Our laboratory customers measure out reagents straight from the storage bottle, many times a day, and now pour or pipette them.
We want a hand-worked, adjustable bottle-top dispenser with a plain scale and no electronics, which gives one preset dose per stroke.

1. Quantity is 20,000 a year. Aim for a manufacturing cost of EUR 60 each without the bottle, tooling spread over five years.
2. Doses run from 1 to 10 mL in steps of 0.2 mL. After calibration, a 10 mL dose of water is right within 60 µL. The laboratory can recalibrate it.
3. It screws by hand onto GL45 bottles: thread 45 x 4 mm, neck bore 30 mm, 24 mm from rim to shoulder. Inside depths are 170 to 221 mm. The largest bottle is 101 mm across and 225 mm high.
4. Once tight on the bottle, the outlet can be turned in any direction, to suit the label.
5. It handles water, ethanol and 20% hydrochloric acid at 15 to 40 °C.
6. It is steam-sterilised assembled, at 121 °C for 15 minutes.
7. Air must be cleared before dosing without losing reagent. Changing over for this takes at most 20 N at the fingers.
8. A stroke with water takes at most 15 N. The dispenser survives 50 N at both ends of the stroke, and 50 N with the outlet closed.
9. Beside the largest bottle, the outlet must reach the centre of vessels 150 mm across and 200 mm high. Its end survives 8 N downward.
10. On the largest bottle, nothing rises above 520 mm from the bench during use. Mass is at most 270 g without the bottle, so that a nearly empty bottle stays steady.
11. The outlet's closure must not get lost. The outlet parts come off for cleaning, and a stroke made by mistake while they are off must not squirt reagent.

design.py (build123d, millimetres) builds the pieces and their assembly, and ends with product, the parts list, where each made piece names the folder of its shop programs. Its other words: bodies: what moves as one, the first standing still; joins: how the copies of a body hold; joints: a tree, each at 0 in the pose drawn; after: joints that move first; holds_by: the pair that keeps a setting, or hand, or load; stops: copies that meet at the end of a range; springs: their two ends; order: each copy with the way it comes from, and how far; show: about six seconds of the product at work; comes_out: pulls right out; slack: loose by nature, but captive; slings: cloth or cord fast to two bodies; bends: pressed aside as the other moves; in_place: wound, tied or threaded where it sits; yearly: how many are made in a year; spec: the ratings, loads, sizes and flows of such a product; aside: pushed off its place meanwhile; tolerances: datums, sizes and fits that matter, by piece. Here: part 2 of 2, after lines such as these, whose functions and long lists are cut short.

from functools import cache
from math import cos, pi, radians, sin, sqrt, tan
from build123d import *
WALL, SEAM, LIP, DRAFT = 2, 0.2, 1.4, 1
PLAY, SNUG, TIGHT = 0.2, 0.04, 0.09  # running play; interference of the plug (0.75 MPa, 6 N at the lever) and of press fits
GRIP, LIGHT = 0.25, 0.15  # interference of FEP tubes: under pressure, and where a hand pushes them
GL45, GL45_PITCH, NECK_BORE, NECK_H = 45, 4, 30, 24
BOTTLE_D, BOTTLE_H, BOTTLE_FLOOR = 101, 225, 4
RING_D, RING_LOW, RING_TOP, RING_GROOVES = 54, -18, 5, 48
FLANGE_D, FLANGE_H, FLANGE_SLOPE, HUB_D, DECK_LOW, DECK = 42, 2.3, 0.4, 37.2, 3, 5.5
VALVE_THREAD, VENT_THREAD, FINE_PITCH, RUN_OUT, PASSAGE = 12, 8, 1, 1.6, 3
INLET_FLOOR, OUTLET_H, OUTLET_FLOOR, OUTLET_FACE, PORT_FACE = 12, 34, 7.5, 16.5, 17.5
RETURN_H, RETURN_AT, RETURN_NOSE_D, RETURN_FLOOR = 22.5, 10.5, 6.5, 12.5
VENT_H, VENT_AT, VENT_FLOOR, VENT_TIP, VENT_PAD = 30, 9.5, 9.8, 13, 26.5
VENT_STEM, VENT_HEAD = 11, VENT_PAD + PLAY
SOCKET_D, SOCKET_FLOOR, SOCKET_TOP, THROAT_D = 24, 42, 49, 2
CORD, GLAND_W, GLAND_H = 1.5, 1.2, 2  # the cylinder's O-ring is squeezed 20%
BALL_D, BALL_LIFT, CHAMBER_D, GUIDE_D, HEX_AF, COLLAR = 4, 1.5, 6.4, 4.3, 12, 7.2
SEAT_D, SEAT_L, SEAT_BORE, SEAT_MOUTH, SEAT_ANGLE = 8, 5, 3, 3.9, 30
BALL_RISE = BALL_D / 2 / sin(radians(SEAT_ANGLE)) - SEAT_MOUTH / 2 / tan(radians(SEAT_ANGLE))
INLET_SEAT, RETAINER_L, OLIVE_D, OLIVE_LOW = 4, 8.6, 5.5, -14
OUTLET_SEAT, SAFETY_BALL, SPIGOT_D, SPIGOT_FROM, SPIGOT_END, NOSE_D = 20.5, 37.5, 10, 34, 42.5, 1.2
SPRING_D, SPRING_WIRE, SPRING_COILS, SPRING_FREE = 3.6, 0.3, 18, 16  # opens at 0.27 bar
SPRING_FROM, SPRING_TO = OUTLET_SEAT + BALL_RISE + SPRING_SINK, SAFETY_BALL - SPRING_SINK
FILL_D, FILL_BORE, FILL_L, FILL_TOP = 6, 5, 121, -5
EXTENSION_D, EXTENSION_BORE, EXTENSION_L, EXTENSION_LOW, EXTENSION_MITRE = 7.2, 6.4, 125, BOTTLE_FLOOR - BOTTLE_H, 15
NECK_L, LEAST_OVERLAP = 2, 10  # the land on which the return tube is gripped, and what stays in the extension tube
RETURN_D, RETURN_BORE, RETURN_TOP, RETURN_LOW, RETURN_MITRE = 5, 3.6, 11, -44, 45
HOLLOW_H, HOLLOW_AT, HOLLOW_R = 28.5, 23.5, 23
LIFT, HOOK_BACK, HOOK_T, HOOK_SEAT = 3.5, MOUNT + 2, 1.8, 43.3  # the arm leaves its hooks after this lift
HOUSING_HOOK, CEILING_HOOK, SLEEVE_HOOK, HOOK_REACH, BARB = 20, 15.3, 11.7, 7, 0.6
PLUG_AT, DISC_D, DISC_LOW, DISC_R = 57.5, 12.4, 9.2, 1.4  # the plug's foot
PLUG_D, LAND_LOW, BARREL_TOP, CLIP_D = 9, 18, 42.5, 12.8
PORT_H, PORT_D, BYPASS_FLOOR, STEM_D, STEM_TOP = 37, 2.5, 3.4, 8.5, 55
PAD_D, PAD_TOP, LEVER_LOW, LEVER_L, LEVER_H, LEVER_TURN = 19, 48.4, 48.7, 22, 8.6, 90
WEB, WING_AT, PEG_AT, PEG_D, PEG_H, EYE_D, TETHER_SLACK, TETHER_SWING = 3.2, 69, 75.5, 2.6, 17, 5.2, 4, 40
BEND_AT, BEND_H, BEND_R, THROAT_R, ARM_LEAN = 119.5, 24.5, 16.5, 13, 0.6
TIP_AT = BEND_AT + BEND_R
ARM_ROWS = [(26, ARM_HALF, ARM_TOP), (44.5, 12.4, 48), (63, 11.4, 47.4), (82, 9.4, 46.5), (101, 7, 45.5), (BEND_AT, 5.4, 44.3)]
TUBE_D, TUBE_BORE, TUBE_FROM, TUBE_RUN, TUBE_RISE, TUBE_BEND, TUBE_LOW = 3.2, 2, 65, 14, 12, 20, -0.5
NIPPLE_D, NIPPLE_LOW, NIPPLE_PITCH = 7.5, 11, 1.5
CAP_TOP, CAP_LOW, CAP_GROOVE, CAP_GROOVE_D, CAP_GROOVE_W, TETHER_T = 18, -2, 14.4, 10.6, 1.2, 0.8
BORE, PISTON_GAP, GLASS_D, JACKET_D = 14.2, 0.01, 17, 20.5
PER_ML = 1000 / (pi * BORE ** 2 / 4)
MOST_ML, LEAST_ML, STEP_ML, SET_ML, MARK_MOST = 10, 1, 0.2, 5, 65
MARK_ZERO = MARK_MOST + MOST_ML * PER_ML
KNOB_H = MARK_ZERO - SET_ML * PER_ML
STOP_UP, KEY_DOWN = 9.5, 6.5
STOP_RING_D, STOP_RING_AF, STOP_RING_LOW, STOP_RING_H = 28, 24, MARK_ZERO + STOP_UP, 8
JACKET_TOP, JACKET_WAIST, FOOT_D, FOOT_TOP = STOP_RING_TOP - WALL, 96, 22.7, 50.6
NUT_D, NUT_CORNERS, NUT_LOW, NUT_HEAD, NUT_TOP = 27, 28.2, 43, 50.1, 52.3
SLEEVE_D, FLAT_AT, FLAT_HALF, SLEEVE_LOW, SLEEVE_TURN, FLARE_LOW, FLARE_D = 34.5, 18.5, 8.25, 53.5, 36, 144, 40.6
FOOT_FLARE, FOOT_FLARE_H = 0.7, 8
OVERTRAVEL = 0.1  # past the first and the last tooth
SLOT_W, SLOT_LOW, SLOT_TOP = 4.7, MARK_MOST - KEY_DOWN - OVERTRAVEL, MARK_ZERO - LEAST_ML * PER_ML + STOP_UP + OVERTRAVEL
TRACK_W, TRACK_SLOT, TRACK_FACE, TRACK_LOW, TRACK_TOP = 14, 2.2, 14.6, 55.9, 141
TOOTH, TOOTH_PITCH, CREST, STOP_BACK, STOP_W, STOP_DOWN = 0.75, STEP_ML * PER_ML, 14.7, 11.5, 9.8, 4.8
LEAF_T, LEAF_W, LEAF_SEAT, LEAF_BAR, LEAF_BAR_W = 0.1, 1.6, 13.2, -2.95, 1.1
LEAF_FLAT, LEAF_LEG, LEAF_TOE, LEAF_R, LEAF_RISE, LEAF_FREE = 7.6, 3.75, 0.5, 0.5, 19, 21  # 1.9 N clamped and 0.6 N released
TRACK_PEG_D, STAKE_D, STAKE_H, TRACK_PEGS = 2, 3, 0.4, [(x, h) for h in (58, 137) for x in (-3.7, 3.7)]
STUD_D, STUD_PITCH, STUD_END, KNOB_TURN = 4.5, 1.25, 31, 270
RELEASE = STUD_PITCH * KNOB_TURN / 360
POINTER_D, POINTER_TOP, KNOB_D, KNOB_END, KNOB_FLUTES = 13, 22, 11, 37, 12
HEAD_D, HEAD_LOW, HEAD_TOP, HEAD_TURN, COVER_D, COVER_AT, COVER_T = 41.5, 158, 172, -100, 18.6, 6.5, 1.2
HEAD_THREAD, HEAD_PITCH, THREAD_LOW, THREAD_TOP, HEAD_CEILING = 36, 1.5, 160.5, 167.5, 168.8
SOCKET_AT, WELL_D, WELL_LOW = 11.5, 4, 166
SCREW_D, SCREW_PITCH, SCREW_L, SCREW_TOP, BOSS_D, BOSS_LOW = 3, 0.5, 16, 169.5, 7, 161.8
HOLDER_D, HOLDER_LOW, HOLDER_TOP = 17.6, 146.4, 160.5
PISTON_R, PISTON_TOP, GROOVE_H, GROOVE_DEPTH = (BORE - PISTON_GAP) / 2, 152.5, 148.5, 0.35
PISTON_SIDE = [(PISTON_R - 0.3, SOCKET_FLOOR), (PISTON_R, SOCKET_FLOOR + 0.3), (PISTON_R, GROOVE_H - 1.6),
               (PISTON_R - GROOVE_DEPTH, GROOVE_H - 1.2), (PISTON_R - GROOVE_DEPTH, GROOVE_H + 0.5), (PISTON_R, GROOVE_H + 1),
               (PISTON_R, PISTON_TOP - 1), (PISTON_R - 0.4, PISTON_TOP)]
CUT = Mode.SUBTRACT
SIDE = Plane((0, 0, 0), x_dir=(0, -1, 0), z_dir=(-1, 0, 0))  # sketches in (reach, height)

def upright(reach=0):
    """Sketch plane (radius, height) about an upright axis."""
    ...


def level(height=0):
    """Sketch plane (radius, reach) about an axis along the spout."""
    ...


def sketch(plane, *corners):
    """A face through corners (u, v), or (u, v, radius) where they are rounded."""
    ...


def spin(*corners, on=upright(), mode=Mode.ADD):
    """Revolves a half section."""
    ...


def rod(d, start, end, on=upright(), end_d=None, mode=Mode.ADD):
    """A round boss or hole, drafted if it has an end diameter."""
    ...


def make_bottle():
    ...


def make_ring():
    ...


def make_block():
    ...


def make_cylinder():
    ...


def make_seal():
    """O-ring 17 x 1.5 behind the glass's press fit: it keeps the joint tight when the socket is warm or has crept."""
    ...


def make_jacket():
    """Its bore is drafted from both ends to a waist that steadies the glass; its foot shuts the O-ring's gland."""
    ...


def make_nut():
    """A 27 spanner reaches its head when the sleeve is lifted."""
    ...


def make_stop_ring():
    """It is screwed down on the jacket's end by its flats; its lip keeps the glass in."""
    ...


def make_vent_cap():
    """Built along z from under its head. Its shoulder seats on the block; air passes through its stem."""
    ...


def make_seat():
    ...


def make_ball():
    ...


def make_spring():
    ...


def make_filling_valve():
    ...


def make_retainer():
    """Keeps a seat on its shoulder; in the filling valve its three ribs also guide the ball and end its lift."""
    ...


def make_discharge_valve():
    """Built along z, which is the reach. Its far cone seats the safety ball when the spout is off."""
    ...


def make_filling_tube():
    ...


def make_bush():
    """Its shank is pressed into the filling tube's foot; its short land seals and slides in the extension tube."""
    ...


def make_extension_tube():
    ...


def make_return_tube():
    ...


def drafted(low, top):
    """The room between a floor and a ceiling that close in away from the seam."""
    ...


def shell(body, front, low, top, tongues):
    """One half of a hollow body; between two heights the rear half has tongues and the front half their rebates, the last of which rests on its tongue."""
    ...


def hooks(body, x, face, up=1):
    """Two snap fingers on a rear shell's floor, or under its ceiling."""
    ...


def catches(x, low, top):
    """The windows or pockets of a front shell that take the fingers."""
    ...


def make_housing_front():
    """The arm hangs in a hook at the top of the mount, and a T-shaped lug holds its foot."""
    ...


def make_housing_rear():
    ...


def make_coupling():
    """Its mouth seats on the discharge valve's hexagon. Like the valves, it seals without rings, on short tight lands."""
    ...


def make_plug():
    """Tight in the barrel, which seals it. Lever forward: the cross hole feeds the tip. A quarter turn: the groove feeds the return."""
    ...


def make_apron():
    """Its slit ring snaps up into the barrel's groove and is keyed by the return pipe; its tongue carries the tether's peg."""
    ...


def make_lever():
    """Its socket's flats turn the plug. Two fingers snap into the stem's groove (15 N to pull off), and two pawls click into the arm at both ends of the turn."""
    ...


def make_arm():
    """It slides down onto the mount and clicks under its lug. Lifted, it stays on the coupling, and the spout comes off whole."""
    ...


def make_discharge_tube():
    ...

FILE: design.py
def make_cap():
    """It seats on the nipple's end; its narrow foot seals round the discharge tube."""
    groove, flange, r, seal = CAP_GROOVE_D / 2, CAP_GROOVE + CAP_GROOVE_W, NIPPLE_D / 2, (TUBE_D - LIGHT) / 2
    with BuildPart() as p:
        spin((0, CAP_LOW), (3.2, CAP_LOW, 0.6), (3.9, 8, 6), (5.7, CAP_GROOVE - 0.6), (5.7, CAP_GROOVE), (groove, CAP_GROOVE), (groove, flange),
             (6.4, flange), (6.4, CAP_TOP, 0.8), (r + 0.8, CAP_TOP), (r + 0.6, CAP_TOP - 0.4), (r, CAP_TOP - 0.5), (r, NIPPLE_LOW), (2.1, NIPPLE_LOW),
             (1.8, TUBE_LOW + 2.5), (seal, TUBE_LOW + 1.5), (seal, TUBE_LOW - 0.5), (0, TUBE_LOW - 0.5))
    return p.part


def tether_side(above, below):
    """The tether seen from the side: two level eyes and the strap between them."""
    eye = CAP_GROOVE + (CAP_GROOVE_W - TETHER_T) / 2
    line = [(0, PEG_H), (PEG_AT + 5, PEG_H), (TIP_AT - 9, eye), (2 * TIP_AT, eye)]
    return sketch(SIDE, *[(u, v - below) for u, v in line], *[(u, v + above) for u, v in line[::-1]])


def make_tether():
    with BuildPart() as p:
        with BuildSketch(level()):
            with Locations((0, (PEG_AT + TIP_AT) / 2)):
                Rectangle(3, TIP_AT - PEG_AT)
            with Locations((0, PEG_AT - TETHER_SLACK / 2)):  # slides on the peg as the cap comes off
                SlotCenterToCenter(TETHER_SLACK, EYE_D, rotation=90)
                SlotCenterToCenter(TETHER_SLACK, PEG_D + PLAY, rotation=90, mode=CUT)
            with Locations((0, TIP_AT)):
                Circle(7)
                with Locations((0, 7)):  # tab
                    Circle(1.5)
                Circle((CAP_GROOVE_D + PLAY) / 2, mode=CUT)
        extrude(amount=-30)
        extrude(tether_side(TETHER_T, 0), 10, both=True, mode=Mode.INTERSECT)
    return p.part


# Moving group

def sleeve_section(height, inset, round_d=0, flare=0):
    """Round behind and flat in front, or a circle with the same four sides."""
    r, flat, half = (round_d or SLEEVE_D) / 2 + flare - inset, FLAT_AT - inset, FLAT_HALF - 0.45 * inset
    with BuildSketch(Plane.XY.offset(height)) as face:
        with BuildLine():
            if round_d:
                flat = sqrt(r * r - half * half)
                ThreePointArc((-half, -flat), (0, -r), (half, -flat))
            else:
                Line((-half, -flat), (half, -flat))
            ThreePointArc((r, 0), (0, r), (-r, 0))
            for side in (-1, 1):
                TangentArc((side * r, 0), (side * half, -flat), tangent=(0, -1))
        make_face()
    return face.sketch


@cache
def sleeve_body(inset):
    """The sleeve's outer form, or the room at an inset from it."""
    shoulder, flare, neck = HEAD_LOW - 0.3 - 1.3 * inset, FLARE_D - 0.6 * inset, HEAD_THREAD / 2 - inset
    with BuildPart() as p:
        extrude(sleeve_section(SLEEVE_LOW, inset, flare=FOOT_FLARE), 3)
        loft([sleeve_section(SLEEVE_LOW + 3, inset, flare=FOOT_FLARE), sleeve_section(SLEEVE_LOW + FOOT_FLARE_H, inset)], ruled=True)
        extrude(sleeve_section(SLEEVE_LOW + FOOT_FLARE_H, inset), FLARE_LOW - SLEEVE_LOW - FOOT_FLARE_H)
        loft([sleeve_section(FLARE_LOW, inset), sleeve_section(shoulder, inset, flare)], ruled=True)
        spin((0, shoulder), (flare / 2 - inset, shoulder), (neck + 1.3, HEAD_LOW - inset / 2), (neck, HEAD_LOW - inset / 2),
             (neck, THREAD_TOP + inset), (0, THREAD_TOP + inset))
        if inset:
            drafted(SLEEVE_LOW + inset, HEAD_TOP)
        else:
            fillet(p.edges().group_by(Axis.Z)[0], 1.5)
    return p.part


def sleeve_shell(front):
    """Up to the thread; the piston seat's skirt closes over both halves."""
    with BuildPart() as p:
        add(shell(sleeve_body, front, SLEEVE_LOW + FOOT_FLARE_H, FLARE_LOW, 4))
        rod(JACKET_D + 2 * PLAY, SLEEVE_LOW, SLEEVE_LOW + WALL + 1, mode=CUT)
        if front:
            split(bisect_by=Plane(Location((0, 0, THREAD_LOW - PLAY), (DRAFT, 0, 0))), keep=Keep.BOTTOM)
    return p.part


def make_sleeve_front(staked=True):
    """The track's pegs are moulded long and staked hot."""
    inside, neck = FLAT_AT - WALL, HEAD_THREAD / 2 - WALL
    barb = [(neck + 1, -3.4), (neck + 1, -0.4), (neck - 0.05, -0.35), (neck - 0.05, BARB), (neck - 0.6, BARB), (neck - 2.4, -0.5), (neck - 2.4, -1.8)]
    with BuildPart() as p:
        add(sleeve_shell(True))
        # A barb that snaps behind the rear shell's neck keeps the top shut
        revolve(sketch(SIDE, *[(r, THREAD_LOW + h) for r, h in barb]).rotate(Axis.Z, -15), Axis.Z, 30)
        with BuildSketch(upright(inside - 0.5)), Locations((0, (SLOT_LOW + SLOT_TOP) / 2)):
            RectangleRounded(SLOT_W, SLOT_TOP - SLOT_LOW, 0.5)
        extrude(amount=WALL + 1, mode=CUT)
        with BuildSketch(upright(inside)), Locations(TRACK_PEGS):
            Circle(TRACK_PEG_D / 2)
        extrude(amount=TRACK_FACE - inside)
        with BuildSketch(upright(TRACK_FACE)), Locations(TRACK_PEGS):
            Circle((STAKE_D if staked else TRACK_PEG_D) / 2)
        extrude(amount=-STAKE_H * (1 if staked else (STAKE_D / TRACK_PEG_D) ** 2))
        with Locations((0, -inside, SLEEVE_LOW + 1)):  # ledge that carries the track
            Box(TRACK_W, inside - TRACK_FACE, TRACK_LOW - SLEEVE_LOW - 1, align=(Align.CENTER, Align.MIN, Align.MIN))
        add(catches(SLEEVE_HOOK, SLEEVE_LOW - 1, SLEEVE_LOW + WALL + 0.3), mode=CUT)
        with BuildPart(mode=CUT):  # scale: a tick for each step, a long one for each millilitre
            for k in range(round(LEAST_ML / STEP_ML), round(MOST_ML / STEP_ML) + 1):
                with Locations((-FLAT_HALF - 0.4, -14, MARK_ZERO - k * TOOTH_PITCH)):
                    Box(2.4 if k % 5 else 4.8, 10, 0.4, align=(Align.MAX, Align.CENTER, Align.CENTER))
            add(sleeve_body(0.25), mode=CUT)
    return p.part


def make_sleeve_rear():
    with BuildPart() as p:
        add(sleeve_shell(False))
        add(hooks(sleeve_body, SLEEVE_HOOK, SLEEVE_LOW + WALL))
        # It carries the whole of the threaded neck
        r = HEAD_THREAD / 2
        spin((r - WALL, THREAD_LOW), (r, THREAD_LOW + 0.4), (r, THREAD_TOP), (r - WALL, THREAD_TOP))
    return p.part


def teeth(first, count, width):
    """A row of pointed teeth: as the knob is tightened, their flanks draw the stop onto the nearest step."""
    edge = [(CREST + TOOTH * (k % 2), first + (k - 1) * TOOTH_PITCH / 2) for k in range(2 * count + 1)]
    return extrude(sketch(SIDE, *edge, (LEAF_SEAT, edge[-1][1]), (LEAF_SEAT, edge[0][1])), width / 2, both=True, mode=Mode.PRIVATE)


def make_track():
    """Its teeth lie between two smooth lands, on which the stop's spring rides."""
    back = FLAT_AT - WALL
    with BuildPart() as p:
        with BuildSketch(upright(back)):
            with Locations((0, TRACK_LOW)):
                Rectangle(TRACK_W, TRACK_TOP - TRACK_LOW, align=(Align.CENTER, Align.MIN))
            with Locations((0, SLOT_LOW + 3)):
                Rectangle(TRACK_SLOT, TRACK_TOP, align=(Align.CENTER, Align.MIN), mode=CUT)
            with Locations(TRACK_PEGS[:2]):
                Circle((TRACK_PEG_D + PLAY) / 2, mode=CUT)
            with Locations(TRACK_PEGS[2:]):  # the sleeve grows more than the track in steam
                SlotCenterToCenter(1.6, TRACK_PEG_D + PLAY, rotation=90, mode=CUT)
        extrude(amount=TRACK_FACE - back)
        with BuildPart(mode=CUT):
            add(teeth(MARK_MOST - 4 * TOOTH_PITCH, 58, STOP_W + 2 * PLAY))
            split(bisect_by=Plane.XY.offset(MARK_MOST - STOP_DOWN - PLAY))
    return p.part


def make_stop():
    """Its top meets the stop ring; its teeth enter the track, and its blade and stud pass through to the knob."""
    root, r, bar = FLAT_AT - WALL + RELEASE + PLAY, STUD_D / 2, (LEAF_BAR_W + PLAY) / 2
    with BuildPart() as p:
        extrude(sketch(SIDE, (STOP_BACK, -STOP_DOWN), (CREST, -STOP_DOWN), (CREST, LEAF_BAR - bar), (LEAF_SEAT, LEAF_BAR - bar), (LEAF_SEAT, LEAF_BAR + bar),
                       (CREST, LEAF_BAR + bar), (CREST, STOP_UP), (STOP_BACK, STOP_UP)), STOP_W / 2, both=True)
        with Locations((0, -STOP_BACK, 0)):  # seat of the spring
            Box(TRACK_W, LEAF_SEAT - STOP_BACK, LEAF_FLAT + 1, align=(Align.CENTER, Align.MAX, Align.CENTER))
        add(teeth(-TOOTH_PITCH, 4, STOP_W))
        extrude(sketch(SIDE, (TRACK_FACE, -r), (root + 0.7, -r), (root + 0.7, STOP_UP), (TRACK_FACE, STOP_UP)), (TRACK_SLOT - PLAY) / 2, both=True)
        spin((0, root), (r, root + 0.1), (r, STUD_END - 0.4), (r - 0.4, STUD_END), (0, STUD_END), on=level())
    return p.part


def make_stop_spring():
    """Two bows on a bar, which flex over their whole length: they lift the loosened stop out of the teeth and keep it level."""
    with BuildPart() as p:
        with BuildSketch(SIDE):
            with BuildLine() as line:
                run = Line((LEAF_SEAT + LEAF_T / 2, 0), (LEAF_SEAT + LEAF_T / 2, LEAF_FLAT / 2))
                for angle, length in ((-LEAF_RISE, LEAF_LEG), (2 * LEAF_RISE, LEAF_TOE)):
                    turn = JernArc(run @ 1, run % 1, LEAF_R + LEAF_T / 2, angle)
                    run = Line(turn @ 1, turn @ 1 + (turn % 1) * length)
            trace(line.edges(), LEAF_T)
        extrude(amount=TRACK_W / 2 - 0.1, both=True)
        mirror(about=Plane.XY)
        with BuildSketch(upright(STOP_BACK)):
            Rectangle(TRACK_W - PLAY - 2 * LEAF_W, 3 * STOP_UP)
            with Locations((0, LEAF_BAR)):
                Rectangle(TRACK_W, LEAF_BAR_W, mode=CUT)
        extrude(amount=5, mode=CUT)
    return p.part


def make_pointer():
    """Built along z from the sleeve's flat."""
    with BuildPart() as p:
        with BuildSketch():
            Circle(POINTER_D / 2)
            Polygon((-4.2, -4.6), (-4.2, 4.6), (-9, 0.3), (-9, -0.3), align=None)
        extrude(amount=1.2)
        rod(POINTER_D, 1.2, POINTER_TOP - FLAT_AT, end_d=KNOB_D + 0.8)
        with BuildSketch():  # key in the sleeve's slot, forked round the stop's blade
            RectangleRounded(SLOT_W - PLAY, 2 * KEY_DOWN, 0.5)
            Rectangle(SLOT_W, STUD_D + 0.6, mode=CUT)
            Rectangle(TRACK_SLOT, STOP_UP, align=(Align.CENTER, Align.MIN), mode=CUT)
        extrude(amount=-1.7)
        Hole((STUD_D + PLAY) / 2)
    return p.part


def make_knob():
    """Built along z from its bearing face."""
    length, r = KNOB_END - POINTER_TOP, STUD_D / 2
    with BuildPart(mode=Mode.PRIVATE) as flute:
        spin((0, 0), (0.6, 0, 0.5), (0.45, length), (0, length))
    with BuildPart() as p:
        spin((r, 0), (KNOB_D / 2, 0), (KNOB_D / 2, 1.5), (4.9, 3.5), (3.4, length, 0.7), (1.6, length), (1.4, length - 0.5), (0, length - 0.5),
             (0, length - 2.5), (r - 0.3, length - 2.5), (r, STUD_END - POINTER_TOP + 1))
        with PolarLocations(5.05, KNOB_FLUTES), Locations(Location((0, 0, 3.5), (0, -7.5, 0))):
            add(flute.part, mode=CUT)
    return p.part


def make_piston():
    """It ends its stroke on the floor of the block's socket, and leaves no room for air."""
    with BuildPart() as p:
        spin((0, SOCKET_FLOOR), *PISTON_SIDE, (0, PISTON_TOP))
    return p.part


def make_holder():
    """A cup whose bead snaps into the piston's groove; it hangs on the calibration screw."""
    r, bead, floor = HOLDER_D / 2, PISTON_R - GROOVE_DEPTH, PISTON_TOP + WALL
    with BuildPart() as p:
        spin((PISTON_R + 0.2, HOLDER_LOW), (r, HOLDER_LOW), (r - 0.15, floor, 1), (BOSS_D / 2 + 0.1, floor, 1), (BOSS_D / 2, HOLDER_TOP), (0.42 * SCREW_D, HOLDER_TOP),
             (0.4 * SCREW_D, PISTON_TOP), (PISTON_R - 0.02, PISTON_TOP), (PISTON_R + 0.04, GROOVE_H + 1.06), (bead, GROOVE_H + 0.5), (bead, GROOVE_H - 0.4))
    return p.part


def make_piston_seat():
    r, thread, well, recess = HEAD_D / 2, HEAD_THREAD / 2, upright(SOCKET_AT), HEAD_TOP - COVER_T
    with BuildPart() as p:
        spin((thread + 0.4, HEAD_LOW), (r, HEAD_LOW, 0.3), (r - 0.7, HEAD_TOP - 0.9, 2.2), (16.4, HEAD_TOP), (0, HEAD_TOP), (0, HEAD_CEILING),
             (thread - 0.5, HEAD_CEILING), (thread, HEAD_CEILING - 0.5), (thread, THREAD_LOW + 0.4), (thread + 0.1, THREAD_LOW), (thread + 0.15, HEAD_LOW + 0.4))
        # Boss of the calibration screw; undercut recess of the cover, and the well of its peg
        rod(BOSS_D, BOSS_LOW, HEAD_CEILING, end_d=BOSS_D + 0.2)
        rod(WELL_D + 2.6, WELL_LOW - 1.3, HEAD_CEILING, well, WELL_D + 2.8)
        rod(COVER_D + 1.2, recess, HEAD_TOP - 0.4, upright(COVER_AT), COVER_D + 2 * PLAY, CUT)
        rod(COVER_D + 2 * PLAY, recess, HEAD_TOP, upright(COVER_AT), mode=CUT)
        rod(0.84 * SCREW_D, BOSS_LOW, recess, end_d=0.78 * SCREW_D, mode=CUT)
        rod(WELL_D, WELL_LOW, recess, well, WELL_D + 0.3, CUT)
    return p.part


def make_cover():
    """Its rim snaps into the piston seat; a pin in its socket levers it out."""
    r, rim, low = WELL_D / 2, COVER_D / 2, HEAD_TOP - COVER_T
    with BuildPart() as p:
        spin((0, low), (rim + 0.2, low), (rim + 0.45, low + 0.25), (rim, HEAD_TOP - 0.3), (rim, HEAD_TOP), (0, HEAD_TOP), on=upright(COVER_AT))
        spin((0, WELL_LOW + 0.5), (r - 0.1, WELL_LOW + 0.5), (r, HEAD_TOP), (0, HEAD_TOP), on=upright(SOCKET_AT))
        with BuildSketch(Plane((0, -SOCKET_AT, HEAD_TOP))):  # socket for the tool's pin
            RegularPolygon(1.1, 6)
        extrude(amount=-4, taper=DRAFT, mode=CUT)
    return p.part


def make_screw():
    with BuildPart() as p:
        spin((0, -SCREW_L), (1, -SCREW_L), (SCREW_D / 2, 0.5 - SCREW_L), (SCREW_D / 2, 0), (0, 0))
        with BuildSketch():
            RegularPolygon(0.75, 6, major_radius=False)
        extrude(amount=-2, mode=CUT)
    return p.part


RIM = Location((0, 0, BOTTLE_H))
SLEEVE = RIM * Rot(Z=SLEEVE_TURN)
HEAD = RIM * Rot(Z=HEAD_TURN)


def forward(reach, height):
    """Places a piece that is built along z with its axis along the spout."""
    return Location((0, -reach, height), (90, 0, 0))


def backward(reach, height):
    return Location((0, -reach, height), (-90, 0, 0))


if __name__ == "__main__":
    seat, ball, retainer = make_seat(), make_ball(), make_retainer()
    assembly = Compound(children=[
        Location() * make_bottle(),  # Bottle-1
        RIM * make_ring(),  # Bottle ring-1
        RIM * make_block(),  # Valve block-1
        RIM * make_cylinder(),  # Cylinder-1
        RIM * Pos(Z=SOCKET_TOP - GLAND_H / 2) * make_seal(),  # Cylinder seal-1
        RIM * make_jacket(),  # Jacket-1
        RIM * make_nut(),  # Cylinder nut-1
        RIM * make_stop_ring(),  # Stop ring-1
        RIM * make_filling_valve(),  # Filling valve-1
        RIM * Pos(Z=INLET_SEAT) * seat,  # Valve seat-1
        RIM * Pos(Z=INLET_SEAT + BALL_RISE) * ball,  # Ball-1
        RIM * Pos(Z=INLET_SEAT) * retainer,  # Ball retainer-1
        RIM * forward(0, OUTLET_H) * make_discharge_valve(),  # Discharge valve-1
        RIM * forward(OUTLET_SEAT, OUTLET_H) * seat,  # Valve seat-2
        RIM * backward(OUTLET_SEAT - SEAT_L, OUTLET_H) * retainer,  # Ball retainer-2
        RIM * forward(OUTLET_SEAT + BALL_RISE, OUTLET_H) * ball,  # Ball-2
        RIM * forward(SPRING_FROM, OUTLET_H) * make_spring(),  # Valve spring-1
        RIM * forward(SAFETY_BALL, OUTLET_H) * ball,  # Ball-3
        RIM * Pos(Z=FILL_TOP - FILL_L) * make_filling_tube(),  # Filling tube-1
        RIM * Pos(Z=FILL_TOP - FILL_L) * make_bush(),  # Tube bush-1
        RIM * Pos(Z=EXTENSION_LOW) * make_extension_tube(),  # Extension tube-1
        RIM * Location((0, -RETURN_AT, RETURN_LOW), (0, 0, 180)) * make_return_tube(),  # Return tube-1
        RIM * make_housing_front(),  # Housing front-1
        RIM * make_housing_rear(),  # Housing rear-1
        RIM * backward(-VENT_HEAD, VENT_H) * make_vent_cap(),  # Vent cap-1
        RIM * make_coupling(),  # Coupling-1
        RIM * Pos(Y=-PLUG_AT) * make_plug(),  # Plug-1
        RIM * make_apron(),  # Apron-1
        RIM * Pos(0, -PLUG_AT, LEVER_LOW) * make_lever(),  # Lever-1
        RIM * make_arm(),  # Spout arm-1
        RIM * make_discharge_tube(),  # Discharge tube-1
        RIM * Pos(Y=-TIP_AT) * make_cap(),  # Screw cap-1
        RIM * make_tether(),  # Tether-1
        SLEEVE * make_sleeve_front(),  # Sleeve front-1
        SLEEVE * make_sleeve_rear(),  # Sleeve rear-1
        SLEEVE * make_track(),  # Track-1
        SLEEVE * Pos(Z=KNOB_H) * make_stop(),  # Volume stop-1
        SLEEVE * Pos(Z=KNOB_H) * make_stop_spring(),  # Stop spring-1
        SLEEVE * forward(FLAT_AT, KNOB_H) * make_pointer(),  # Pointer-1
        SLEEVE * forward(POINTER_TOP, KNOB_H) * make_knob(),  # Knob-1
        RIM * make_piston(),  # Piston-1
        RIM * make_holder(),  # Piston holder-1
        HEAD * make_piston_seat(),  # Piston seat-1
        RIM * Pos(Z=SCREW_TOP) * make_screw(),  # Calibration screw-1
        HEAD * make_cover(),  # Cover-1
    ])

PALE, GREY, DARK, RED, MILKY = "#d5d8da plastic", "#8c9194 plastic", "#45484a plastic", "#b8323a plastic", "#eceeec plastic"
GLASS = "borosilicate glass 3.3"
MADE = {
    "Bottle ring": ("PP", GREY), "Valve block": ("PFA", MILKY), "Cylinder": (GLASS, "clear"),
    "Jacket": ("PP-GF30", MILKY), "Cylinder nut": ("PP-GF30", DARK), "Stop ring": ("PP-GF30", MILKY),
    "Filling valve": ("PFA", MILKY), "Valve seat": ("ceramic Al2O3", "white"),
    "Ball retainer": ("ETFE", MILKY), "Discharge valve": ("PFA", MILKY),
    "Filling tube": ("FEP", MILKY), "Tube bush": ("PTFE", MILKY), "Extension tube": ("FEP", MILKY), "Return tube": ("FEP", MILKY),
    "Housing front": ("PP", PALE), "Housing rear": ("PP", PALE), "Vent cap": ("PP", PALE), "Coupling": ("PFA", DARK), "Plug": ("PTFE", MILKY),
    "Lever": ("PP", RED), "Spout arm": ("PP", PALE), "Discharge tube": ("FEP", "clear"), "Screw cap": ("PP", RED),
    "Tether": ("PP", MILKY), "Sleeve front": ("PP", PALE), "Sleeve rear": ("PP", PALE), "Track": ("PP-GF30", "black plastic"),
    "Volume stop": ("PP-GF30", "black plastic"), "Pointer": ("PP", RED), "Knob": ("PP", RED), "Piston": (GLASS, "clear"),
    "Piston holder": ("PP", GREY), "Piston seat": ("PP", GREY), "Cover": ("PP", GREY), "Apron": ("PP", PALE),
    "Stop spring": ("nickel alloy C-22", "stainless steel")}
pieces = {name: {"folder": name.lower().replace(" ", "_"), "material": material, "finish": finish} for name, (material, finish) in MADE.items()}
pieces["Bottle"] = {"bought": "laboratory bottle GL45 1000 mL", "material": GLASS, "finish": "clear", "grams": 500}
pieces["Ball"] = {"bought": "precision glass ball 4 mm", "material": GLASS, "finish": "clear", "grams": 0.08}
pieces["Valve spring"] = {"bought": f"compression spring {SPRING_WIRE} x {SPRING_D} x {SPRING_FREE}, {SPRING_COILS} coils, 0.11 N/mm", "material": "nickel alloy C-22",
                          "finish": "stainless steel", "grams": 0.13}
pieces["Cylinder seal"] = {"bought": "ORING 17x1.5", "material": "rubber FFKM", "finish": "black rubber"}
pieces["Calibration screw"] = {"bought": "socket set screw ISO 4026 M3x16 C-22", "material": "nickel alloy C-22", "finish": "stainless steel", "grams": 0.8}


def at(reach, height, frame=RIM, x=0):
    return [round(v, 3) for v in (frame * Pos(x, -reach, height)).position]


def thread(male, d, pitch, start, end):
    return {"male": male, "d": d, "pitch": pitch, "from": start, "to": end}


def upright_thread(male, d, pitch, low, top, reach=0):
    return thread(male, d, pitch, [0, -reach, low], [0, -reach, top])


def level_thread(male, d, pitch, start, end, height=0):
    return thread(male, d, pitch, [0, -start, height], [0, -end, height])


THREADS = {
    "Bottle": [upright_thread(True, GL45, GL45_PITCH, BOTTLE_H + RING_LOW, BOTTLE_H - 1)],
    "Bottle ring": [upright_thread(False, GL45, GL45_PITCH, RING_LOW, FLANGE_H)],
    "Valve block": [upright_thread(True, SOCKET_D, FINE_PITCH, NUT_LOW, SOCKET_TOP), upright_thread(False, VALVE_THREAD, FINE_PITCH, DECK_LOW, INLET_FLOOR - RUN_OUT),
                    level_thread(False, VALVE_THREAD, FINE_PITCH, OUTLET_FACE, OUTLET_FLOOR + RUN_OUT, OUTLET_H),
                    level_thread(False, VENT_THREAD, FINE_PITCH, -PORT_FACE, -VENT_FLOOR - RUN_OUT, VENT_H)],
    "Cylinder nut": [upright_thread(False, SOCKET_D, FINE_PITCH, NUT_LOW, FOOT_TOP)],
    "Jacket": [upright_thread(True, JACKET_D, FINE_PITCH, STOP_RING_LOW, JACKET_TOP)],
    "Stop ring": [upright_thread(False, JACKET_D, FINE_PITCH, STOP_RING_LOW, JACKET_TOP)],
    "Filling valve": [upright_thread(True, VALVE_THREAD, FINE_PITCH, DECK_LOW - 0.6, INLET_FLOOR - RUN_OUT - 1)],
    "Discharge valve": [upright_thread(True, VALVE_THREAD, FINE_PITCH, OUTLET_FLOOR + RUN_OUT + 1, OUTLET_FACE + 2)],
    "Vent cap": [upright_thread(True, VENT_THREAD, FINE_PITCH, VENT_TIP - VENT_HEAD, PORT_FACE - VENT_HEAD)],
    "Spout arm": [upright_thread(True, NIPPLE_D, NIPPLE_PITCH, NIPPLE_LOW, CAP_TOP, TIP_AT)],
    "Screw cap": [upright_thread(False, NIPPLE_D, NIPPLE_PITCH, CAP_TOP, NIPPLE_LOW)],
    "Calibration screw": [upright_thread(True, SCREW_D, -SCREW_PITCH, 0, -SCREW_L)],  # forms its own thread, which locks it
    "Sleeve rear": [upright_thread(True, HEAD_THREAD, HEAD_PITCH, THREAD_LOW + 0.4, THREAD_TOP)],
    "Piston seat": [upright_thread(False, HEAD_THREAD, HEAD_PITCH, THREAD_LOW + 0.4, HEAD_CEILING - 0.5)],
    "Volume stop": [level_thread(True, STUD_D, STUD_PITCH, POINTER_TOP - 1, STUD_END)],
    "Knob": [upright_thread(False, STUD_D, STUD_PITCH, 0, STUD_END - POINTER_TOP + 1)]}
for name, threads in THREADS.items():
    pieces[name]["threads"] = threads
pieces["Bottle"]["prop"] = True
for name in ("Filling tube", "Extension tube", "Return tube", "Discharge tube", "Tether", "Stop spring"):
    pieces[name]["flexible"] = True
pieces["Sleeve front"]["set"] = True

UP, DOWN, FRONT, BACK = [0, 0, 1], [0, 0, -1], [0, -1, 0], [0, 1, 0]
OUT = Vector(FRONT).rotate(Axis.Z, SLEEVE_TURN)  # the way that the knob points
TO_MOST, TO_LEAST, STROKE = (SET_ML - MOST_ML) * PER_ML, (SET_ML - LEAST_ML) * PER_ML, MOST_ML * PER_ML
LOOSE, PRIME = {"knob": KNOB_TURN, "release": RELEASE}, 30
MOUNT_TURN, MOUNT_OFF = -RING_LOW / GL45_PITCH * 360, (NECK_H + 1) / GL45_PITCH * 360
CAP_TURN, CAP_OFF = (CAP_TOP - NIPPLE_LOW) / NIPPLE_PITCH * 360, (CAP_TOP - TUBE_LOW + 1) / NIPPLE_PITCH * 360
TELESCOPE = FILL_TOP - EXTENSION_L - EXTENSION_LOW
LEVER_CURVE = [[0, 0], [1, 7], [4, 12], [6, 7.5], [LEVER_TURN - 5, 7.5], [LEVER_TURN - 3, 4], [LEVER_TURN, 6]]  # out of one notch, and into the next


def put(copy, way=None, travel=0):
    return {"put": [copy], "from": way, "travel": travel} if way else {"put": [copy]}


def fits(*rounds):
    return {"features": [{"at": place, "size": size} for place, size in rounds]}


def act(name, joint, start, end, grip, place, hold, by, curve):
    return {"act": name, "joint": joint, "from": start, "to": end, "grip": grip, "at": place, "hold": hold, "by": by, "curve": curve, "source": "worked"}


product = {
    "name": "Bottle-top dispenser 1-10 mL", "yearly": 20000, "pieces": pieces,
    "bodies": {
        "bottle": ["Bottle-1"], "ring": ["Bottle ring-1"],
        # Ball-3 moves 1 mm onto its cone when the spout is off; spout, valves, tubes, vent cap and cylinder come off for service
        "block": ["Valve block-1", "Cylinder-1", "Cylinder seal-1", "Jacket-1", "Cylinder nut-1", "Stop ring-1", "Filling valve-1", "Valve seat-1", "Ball retainer-1",
                  "Discharge valve-1", "Valve seat-2", "Ball retainer-2", "Valve spring-1", "Ball-3", "Filling tube-1", "Tube bush-1", "Return tube-1", "Housing front-1",
                  "Housing rear-1", "Vent cap-1", "Coupling-1", "Apron-1", "Spout arm-1", "Discharge tube-1"],
        "inlet ball": ["Ball-1"], "outlet ball": ["Ball-2"], "extension": ["Extension tube-1"], "plug": ["Plug-1", "Lever-1"], "tether": ["Tether-1"], "cap": ["Screw cap-1"],
        # The cover comes off for calibration, and the piston seat unscrews with the piston for cleaning
        "sleeve": ["Sleeve front-1", "Sleeve rear-1", "Track-1", "Piston seat-1", "Cover-1"], "piston": ["Calibration screw-1", "Piston holder-1", "Piston-1"],
        "pointer": ["Pointer-1"], "stop": ["Volume stop-1", "Stop spring-1"], "knob": ["Knob-1"]},
    "joins": [
        ["Cylinder-1", "Valve block-1", "press"], ["Valve seat-1", "Filling valve-1", "press"], ["Ball retainer-1", "Filling valve-1", "press"],
        ["Valve seat-2", "Discharge valve-1", "press"], ["Ball retainer-2", "Discharge valve-1", "press"],
        ["Filling tube-1", "Filling valve-1", "press"], ["Tube bush-1", "Filling tube-1", "press"], ["Return tube-1", "Valve block-1", "press"],
        ["Housing front-1", "Housing rear-1", "snap"], ["Coupling-1", "Discharge valve-1", "press"], ["Coupling-1", "Valve block-1", "press"],
        ["Discharge tube-1", "Coupling-1", "press"], ["Discharge tube-1", "Spout arm-1", "press"],
        ["Apron-1", "Coupling-1", "snap"], ["Lever-1", "Plug-1", "snap"], ["Sleeve front-1", "Track-1", "stake"],
        ["Sleeve rear-1", "Sleeve front-1", "snap"], ["Piston-1", "Piston holder-1", "snap"], ["Cover-1", "Piston seat-1", "snap"]],
    "joints": [
        # The ring leaves its thread within MOUNT_TURN, and the dispenser is then lifted off
        {"name": "mount", "type": "screw", "on": "bottle", "moves": "ring", "at": at(0, 0), "axis": UP, "pitch": GL45_PITCH, "range": [0, MOUNT_OFF], "comes_out": True},
        {"name": "swivel", "type": "hinge", "on": "ring", "moves": "block", "at": at(0, 0), "axis": UP, "holds_by": ["Bottle ring-1", "Valve block-1"]},
        # Dry, the sleeve sinks when let go; filled, it stands on the liquid and the outlet valve's spring
        {"name": "stroke", "type": "turn-slide", "on": "block", "moves": "sleeve", "at": at(0, KNOB_H), "axis": UP, "range": [0, STROKE],
         "after": {**LOOSE, "volume": TO_MOST}, "holds_by": "hand"},
        {"name": "volume", "type": "slide", "on": "sleeve", "moves": "pointer", "at": at(FLAT_AT, KNOB_H, SLEEVE), "axis": UP, "range": [TO_MOST - OVERTRAVEL, TO_LEAST + OVERTRAVEL],
         "after": LOOSE, "holds_by": ["Volume stop-1", "Track-1"]},
        {"name": "release", "type": "slide", "on": "pointer", "moves": "stop", "at": at(FLAT_AT, KNOB_H, SLEEVE), "axis": -OUT, "range": [0, RELEASE],
         "after": {"knob": KNOB_TURN}, "holds_by": ["Knob-1", "Pointer-1"]},
        {"name": "knob", "type": "screw", "on": "stop", "moves": "knob", "at": at(POINTER_TOP, KNOB_H, SLEEVE), "axis": OUT, "pitch": STUD_PITCH,
         "range": [0, (STUD_END - POINTER_TOP) / STUD_PITCH * 360], "comes_out": True},
        # Turned left, the screw draws the piston up in the sleeve, which lengthens every stroke; nothing stops it at two turns
        {"name": "calibration", "type": "screw", "on": "sleeve", "moves": "piston", "at": at(0, BOSS_LOW), "axis": UP, "pitch": SCREW_PITCH,
         "range": [-720, 720], "after": {"stroke.slide": 2}},
        {"name": "lever", "type": "hinge", "on": "block", "moves": "plug", "at": at(PLUG_AT, PORT_H), "axis": DOWN, "range": [0, LEVER_TURN], "holds_by": ["Lever-1", "Spout arm-1"]},
        {"name": "swing", "type": "hinge", "on": "block", "moves": "tether", "at": at(PEG_AT, PEG_H), "axis": DOWN, "after": {"cap": CAP_OFF}, "slack": True},
        # The cap leaves its thread at CAP_TURN and is then pulled straight off the tube
        {"name": "cap", "type": "screw", "on": "tether", "moves": "cap", "at": at(TIP_AT, CAP_TOP), "axis": DOWN, "pitch": NIPPLE_PITCH, "range": [0, CAP_OFF], "comes_out": True},
        {"name": "inlet", "type": "slide", "on": "block", "moves": "inlet ball", "at": at(0, INLET_SEAT + BALL_RISE), "axis": UP, "range": [0, BALL_LIFT], "holds_by": "load"},
        # The outlet ball has no stop: it lifts as far as the flow presses its spring
        {"name": "outlet", "type": "slide", "on": "block", "moves": "outlet ball", "at": at(OUTLET_SEAT + BALL_RISE, OUTLET_H), "axis": FRONT, "range": [0, BALL_LIFT], "holds_by": "load"},
        # Nothing stops the extension tube below: pulled past its least overlap, it comes off
        {"name": "telescope", "type": "slide", "on": "block", "moves": "extension", "at": at(0, FILL_TOP - FILL_L), "axis": UP, "range": [TELESCOPE + LEAST_OVERLAP - EXTENSION_L, TELESCOPE],
         "after": {"mount": MOUNT_OFF}, "holds_by": ["Extension tube-1", "Tube bush-1"]}],

    "stops": [
        {"joint": "stroke.slide", "at": 0, "between": ["Piston-1", "Valve block-1"]}, {"joint": "stroke.slide", "at": STROKE, "between": ["Volume stop-1", "Stop ring-1"]},
        {"joint": "volume", "at": TO_MOST - OVERTRAVEL, "between": ["Pointer-1", "Sleeve front-1"]},
        {"joint": "volume", "at": TO_LEAST + OVERTRAVEL, "between": ["Volume stop-1", "Sleeve front-1"]},
        {"joint": "lever", "at": 0, "between": ["Lever-1", "Spout arm-1"]}, {"joint": "lever", "at": LEVER_TURN, "between": ["Lever-1", "Spout arm-1"]},
        {"joint": "inlet", "at": 0, "between": ["Ball-1", "Valve seat-1"]}, {"joint": "inlet", "at": BALL_LIFT, "between": ["Ball-1", "Ball retainer-1"]},
        {"joint": "outlet", "at": 0, "between": ["Ball-2", "Valve seat-2"]}, {"joint": "cap", "at": 0, "between": ["Screw cap-1", "Spout arm-1"]}],
    "springs": [{"copy": "Valve spring-1", "from": ["outlet ball", at(SPRING_FROM, OUTLET_H)], "to": ["block", at(SPRING_TO, OUTLET_H)]}],  # seated on Ball-2 and Ball-3
    "bends": [["Stop spring-1", "Track-1"]],
    "slings": [["Tether-1", "block", "cap"]],
    "order": [
        {"group": "filling valve", "steps": [put("Filling valve-1"), put("Valve seat-1", UP, 15), put("Ball-1", UP, 12), put("Ball retainer-1", UP, 10)]},
        {"group": "discharge valve", "steps": [put("Discharge valve-1"), put("Ball-3", BACK, 35), put("Valve spring-1", BACK, 31), put("Ball-2", BACK, 18),
                                               put("Valve seat-2", BACK, 15), put("Ball retainer-2", BACK, 10)]},
        {"group": "pump", "steps": [put("Valve block-1"), put("Bottle ring-1", UP, 72), put("Cylinder seal-1", UP, 5), put("Cylinder-1", UP, 10),
                                    put("@filling valve", DOWN, 14), put("Housing rear-1", BACK, 32), put("Housing front-1", FRONT, 25),
                                    put("Jacket-1", UP, 97), put("Cylinder nut-1", UP, 105), put("Stop ring-1", UP, 10),
                                    put("@discharge valve", FRONT, 25), put("Vent cap-1", BACK, 17)]},
        {"group": "track", "steps": [put("Volume stop-1"), put("Stop spring-1", OUT, 20), {"put": ["Track-1"], "path": [OUT * RELEASE, [0, 0, -55]]}]},
        {"group": "sleeve front", "steps": [put("Sleeve front-1"), put("@track", -OUT, 35), put("Pointer-1", OUT, 16), put("Knob-1", OUT, 10)]},
        {"group": "piston", "steps": [put("Piston holder-1"), put("Piston-1", DOWN, 8), put("Calibration screw-1", UP, 9), put("Piston seat-1", UP, 13)]},
        {"group": "telescope", "steps": [put("Filling tube-1"), put("Tube bush-1", DOWN, 9), put("Extension tube-1", DOWN, 36)]},
        # The coupling slides into the arm, and the plug keeps it there; the spout goes onto the pump with its arm lifted, and the arm is then pressed down
        put("Spout arm-1"), put("Coupling-1", BACK, 52), put("Apron-1", DOWN, 12), put("Plug-1", DOWN, 47),
        {**put("@pump", BACK, 32), "aside": {"Spout arm-1": [0, 0, LIFT]}},
        {"put": ["Discharge tube-1"], "in_place": "threaded"}, put("Lever-1", UP, 9), put("Screw cap-1", DOWN, 20), put("Tether-1", DOWN, 22),
        put("@sleeve front", OUT, 25), put("Sleeve rear-1", -OUT, 26), put("@piston", UP, 126), put("Cover-1", UP, 8),
        put("@telescope", DOWN, 15), put("Return tube-1", DOWN, 30), put("Bottle-1", DOWN, 225)],
    "show": [
        {"move": {"knob": KNOB_TURN}, "seconds": 0.4}, {"move": {"release": RELEASE}, "seconds": 0.1}, {"move": {"volume": TO_MOST}, "seconds": 0.6},
        {"move": {"release": 0}, "seconds": 0.1}, {"move": {"knob": 0}, "seconds": 0.4},
        {"move": {"lever": LEVER_TURN}, "seconds": 0.4}, {"move": {"stroke.slide": PRIME, "inlet": BALL_LIFT}, "seconds": 0.5},
        {"move": {"stroke.slide": 0, "inlet": 0, "outlet": BALL_LIFT}, "seconds": 0.5}, {"move": {"lever": 0, "outlet": 0}, "seconds": 0.4},
        {"move": {"cap": CAP_OFF}, "seconds": 0.6}, {"move": {"swing": TETHER_SWING}, "seconds": 0.3}, {"move": {"stroke.slide": STROKE, "inlet": BALL_LIFT}, "seconds": 1.2},
        {"move": {"stroke.slide": 0, "inlet": 0, "outlet": BALL_LIFT}, "seconds": 1.2}, {"move": {"outlet": 0}, "seconds": 0.1}],
    "tolerances": {  # piston and cylinder are then paired, in four size classes; the seals that stay as moulded stray only toward tight
        "Piston": fits(([PISTON_R, 0, KNOB_H], "js5")), "Cylinder": fits(([BORE / 2, 0, KNOB_H], "JS5")), "Plug": fits(([PLUG_D / 2, 0, 30], "js7")),
        "Valve block": fits(([0, 2 - PORT_FACE, RETURN_H], [-0.09, 0])),
        "Coupling": fits(([0, 2 - SPIGOT_END, OUTLET_H], [-0.1, 0]), ([RETURN_NOSE_D / 2, 1 - PORT_FACE, RETURN_H], [0, 0.09]), ([0, -PLUG_AT, 30], "JS7"))},
    "spec": {
        "size": [BOTTLE_D, 195, BOTTLE_H + HEAD_TOP], "grams": 230,  # the size is with the bottle, the mass without
        "mates": [["Bottle ring-1", "GL45 cap"], ["Bottle-1", "GL45 neck"]],
        "wetted": ["Bottle-1", "Extension tube-1", "Tube bush-1", "Filling tube-1", "Filling valve-1", "Valve seat-1", "Ball-1", "Ball retainer-1", "Ball retainer-2", "Valve block-1",
                   "Cylinder-1", "Cylinder seal-1", "Piston-1", "Discharge valve-1", "Valve seat-2", "Ball-2", "Valve spring-1", "Ball-3", "Coupling-1", "Plug-1",
                   "Return tube-1", "Discharge tube-1", "Screw cap-1"],
        "meets": ["water", "ethanol", "hydrochloric acid 20%", "autoclave"], "range_c": [15, 121], "bar": 0.6,  # it works at 15 to 40 C, and is steamed empty at 121
        "loads": [{"joint": "stroke.slide", "newtons": 60}, {"joint": "lever", "newtons": 30}, {"in": "Cylinder-1", "bar": 4},
                  {"on": "Spout arm-1", "newtons": 10, "way": DOWN, "at": at(BEND_AT, ARM_ROWS[-1][2], x=3)}],
        "flows": [
            {"of": "water", "bar": 0.6, "in": at(0, EXTENSION_LOW + 6), "out": at(0, SOCKET_FLOOR - 1), "open": {"inlet": BALL_LIFT}, "shut": {"inlet": 0}, "bore": 1},
            {"of": "water", "bar": 0.6, "in": at(0, SOCKET_FLOOR - 1), "out": at(TIP_AT, TUBE_LOW + 1), "open": {"outlet": BALL_LIFT, "lever": 0, "cap": CAP_OFF},
             "shut": {"outlet": BALL_LIFT, "lever": LEVER_TURN, "cap": CAP_OFF}, "bore": 1},
            {"of": "water", "bar": 0.6, "in": at(0, SOCKET_FLOOR - 1), "out": at(RETURN_AT, RETURN_LOW + 6), "open": {"outlet": BALL_LIFT, "lever": LEVER_TURN},
             "shut": {"outlet": BALL_LIFT, "lever": 0}, "bore": 1},
            {"of": "air", "bar": 0, "in": at(-VENT_PAD - 1, VENT_H), "out": at(-VENT_AT, DECK_LOW + 1), "bore": 1}],
        "acts": [
            act("set the filling tube", "telescope", 0, TELESCOPE, "Extension tube-1", at(0, -170, x=EXTENSION_D / 2), "Filling tube-1",
                [["Extension tube-1", "Tube bush-1"]], [[0, 0], [1, 6], [3, 5], [TELESCOPE, 5]]),
            act("screw cap close: onto the bottle", "mount", MOUNT_TURN, 0, "Bottle ring-1", at(0, -7, x=RING_D / 2), "Bottle-1",
                [["Bottle ring-1", "Bottle-1"], ["Valve block-1", "Bottle-1"]], [[MOUNT_TURN, 20], [30, 40], [0, 1200]]),
            act("turn the spout to the label", "swivel", 0, 90, "Housing front-1", at(0, HOLLOW_H, x=HOLLOW_AT), "Bottle-1",
                [["Bottle ring-1", "Valve block-1"], "preload of the tightened ring"], [[0, 0], [2, 25], [5, 21], [90, 21]]),
            act("loosen the volume knob", "knob", 0, KNOB_TURN, "Knob-1", at(28, KNOB_H, SLEEVE, 4.4), "Sleeve rear-1",
                [["Knob-1", "Pointer-1"]], [[0, 0], [2, 60], [25, 4], [KNOB_TURN, 3]]),
            act("slide the pointer to the volume", "volume", 0, TO_MOST, "Pointer-1", at(20.5, KNOB_H, SLEEVE, 6.2), "Sleeve rear-1",
                [["Pointer-1", "Sleeve front-1"], "Stop spring-1"], [[0, 0.4], [TO_MOST, 0.4]]),
            act("tighten the volume knob", "knob", KNOB_TURN, 0, "Knob-1", at(28, KNOB_H, SLEEVE, 4.4), "Sleeve rear-1",
                [["Knob-1", "Pointer-1"], ["Volume stop-1", "Track-1"]], [[KNOB_TURN, 3], [25, 4], [0, 100]]),
            act("turn the lever to recirculate", "lever", 0, LEVER_TURN, "Lever-1", at(PLUG_AT + 18, LEVER_LOW + 3, x=3), "Housing front-1",
                [["Lever-1", "Spout arm-1"], ["Plug-1", "Coupling-1"]], LEVER_CURVE),
            act("lift and press the piston to prime", "stroke.slide", 0, PRIME, "Piston seat-1", at(0, 165, x=HEAD_D / 2), "Housing front-1",
                [["Piston-1", "Cylinder-1"], "suction"], [[0, 1], [2, 4], [PRIME, 4]]),
            act("turn the lever forward", "lever", LEVER_TURN, 0, "Lever-1", at(PLUG_AT + 18, LEVER_LOW + 3, x=-3), "Housing front-1",
                [["Lever-1", "Spout arm-1"], ["Plug-1", "Coupling-1"]], [[LEVER_TURN - angle, force] for angle, force in LEVER_CURVE]),
            act("screw cap open: off the tip", "cap", 0, CAP_TURN, "Screw cap-1", at(TIP_AT, 12, x=5), "Spout arm-1",
                [["Screw cap-1", "Spout arm-1"], ["Screw cap-1", "Discharge tube-1"]], [[0, 0], [3, 60], [30, 25], [360, 20], [450, 3], [CAP_TURN, 3]]),
            act("lift the piston to fill", "stroke.slide", 0, STROKE, "Piston seat-1", at(0, 165, x=HEAD_D / 2), "Housing front-1",
                [["Piston-1", "Cylinder-1"], "suction"], [[0, 1], [2, 4], [STROKE - 0.5, 4], [STROKE, 10]]),
            act("press the piston to dispense", "stroke.slide", STROKE, 0, "Piston seat-1", at(0, HEAD_TOP), "Housing front-1",
                [["Piston-1", "Cylinder-1"], "back pressure"], [[STROKE, 0], [STROKE - 2, 6], [0.5, 6], [0, 12]])]},
}
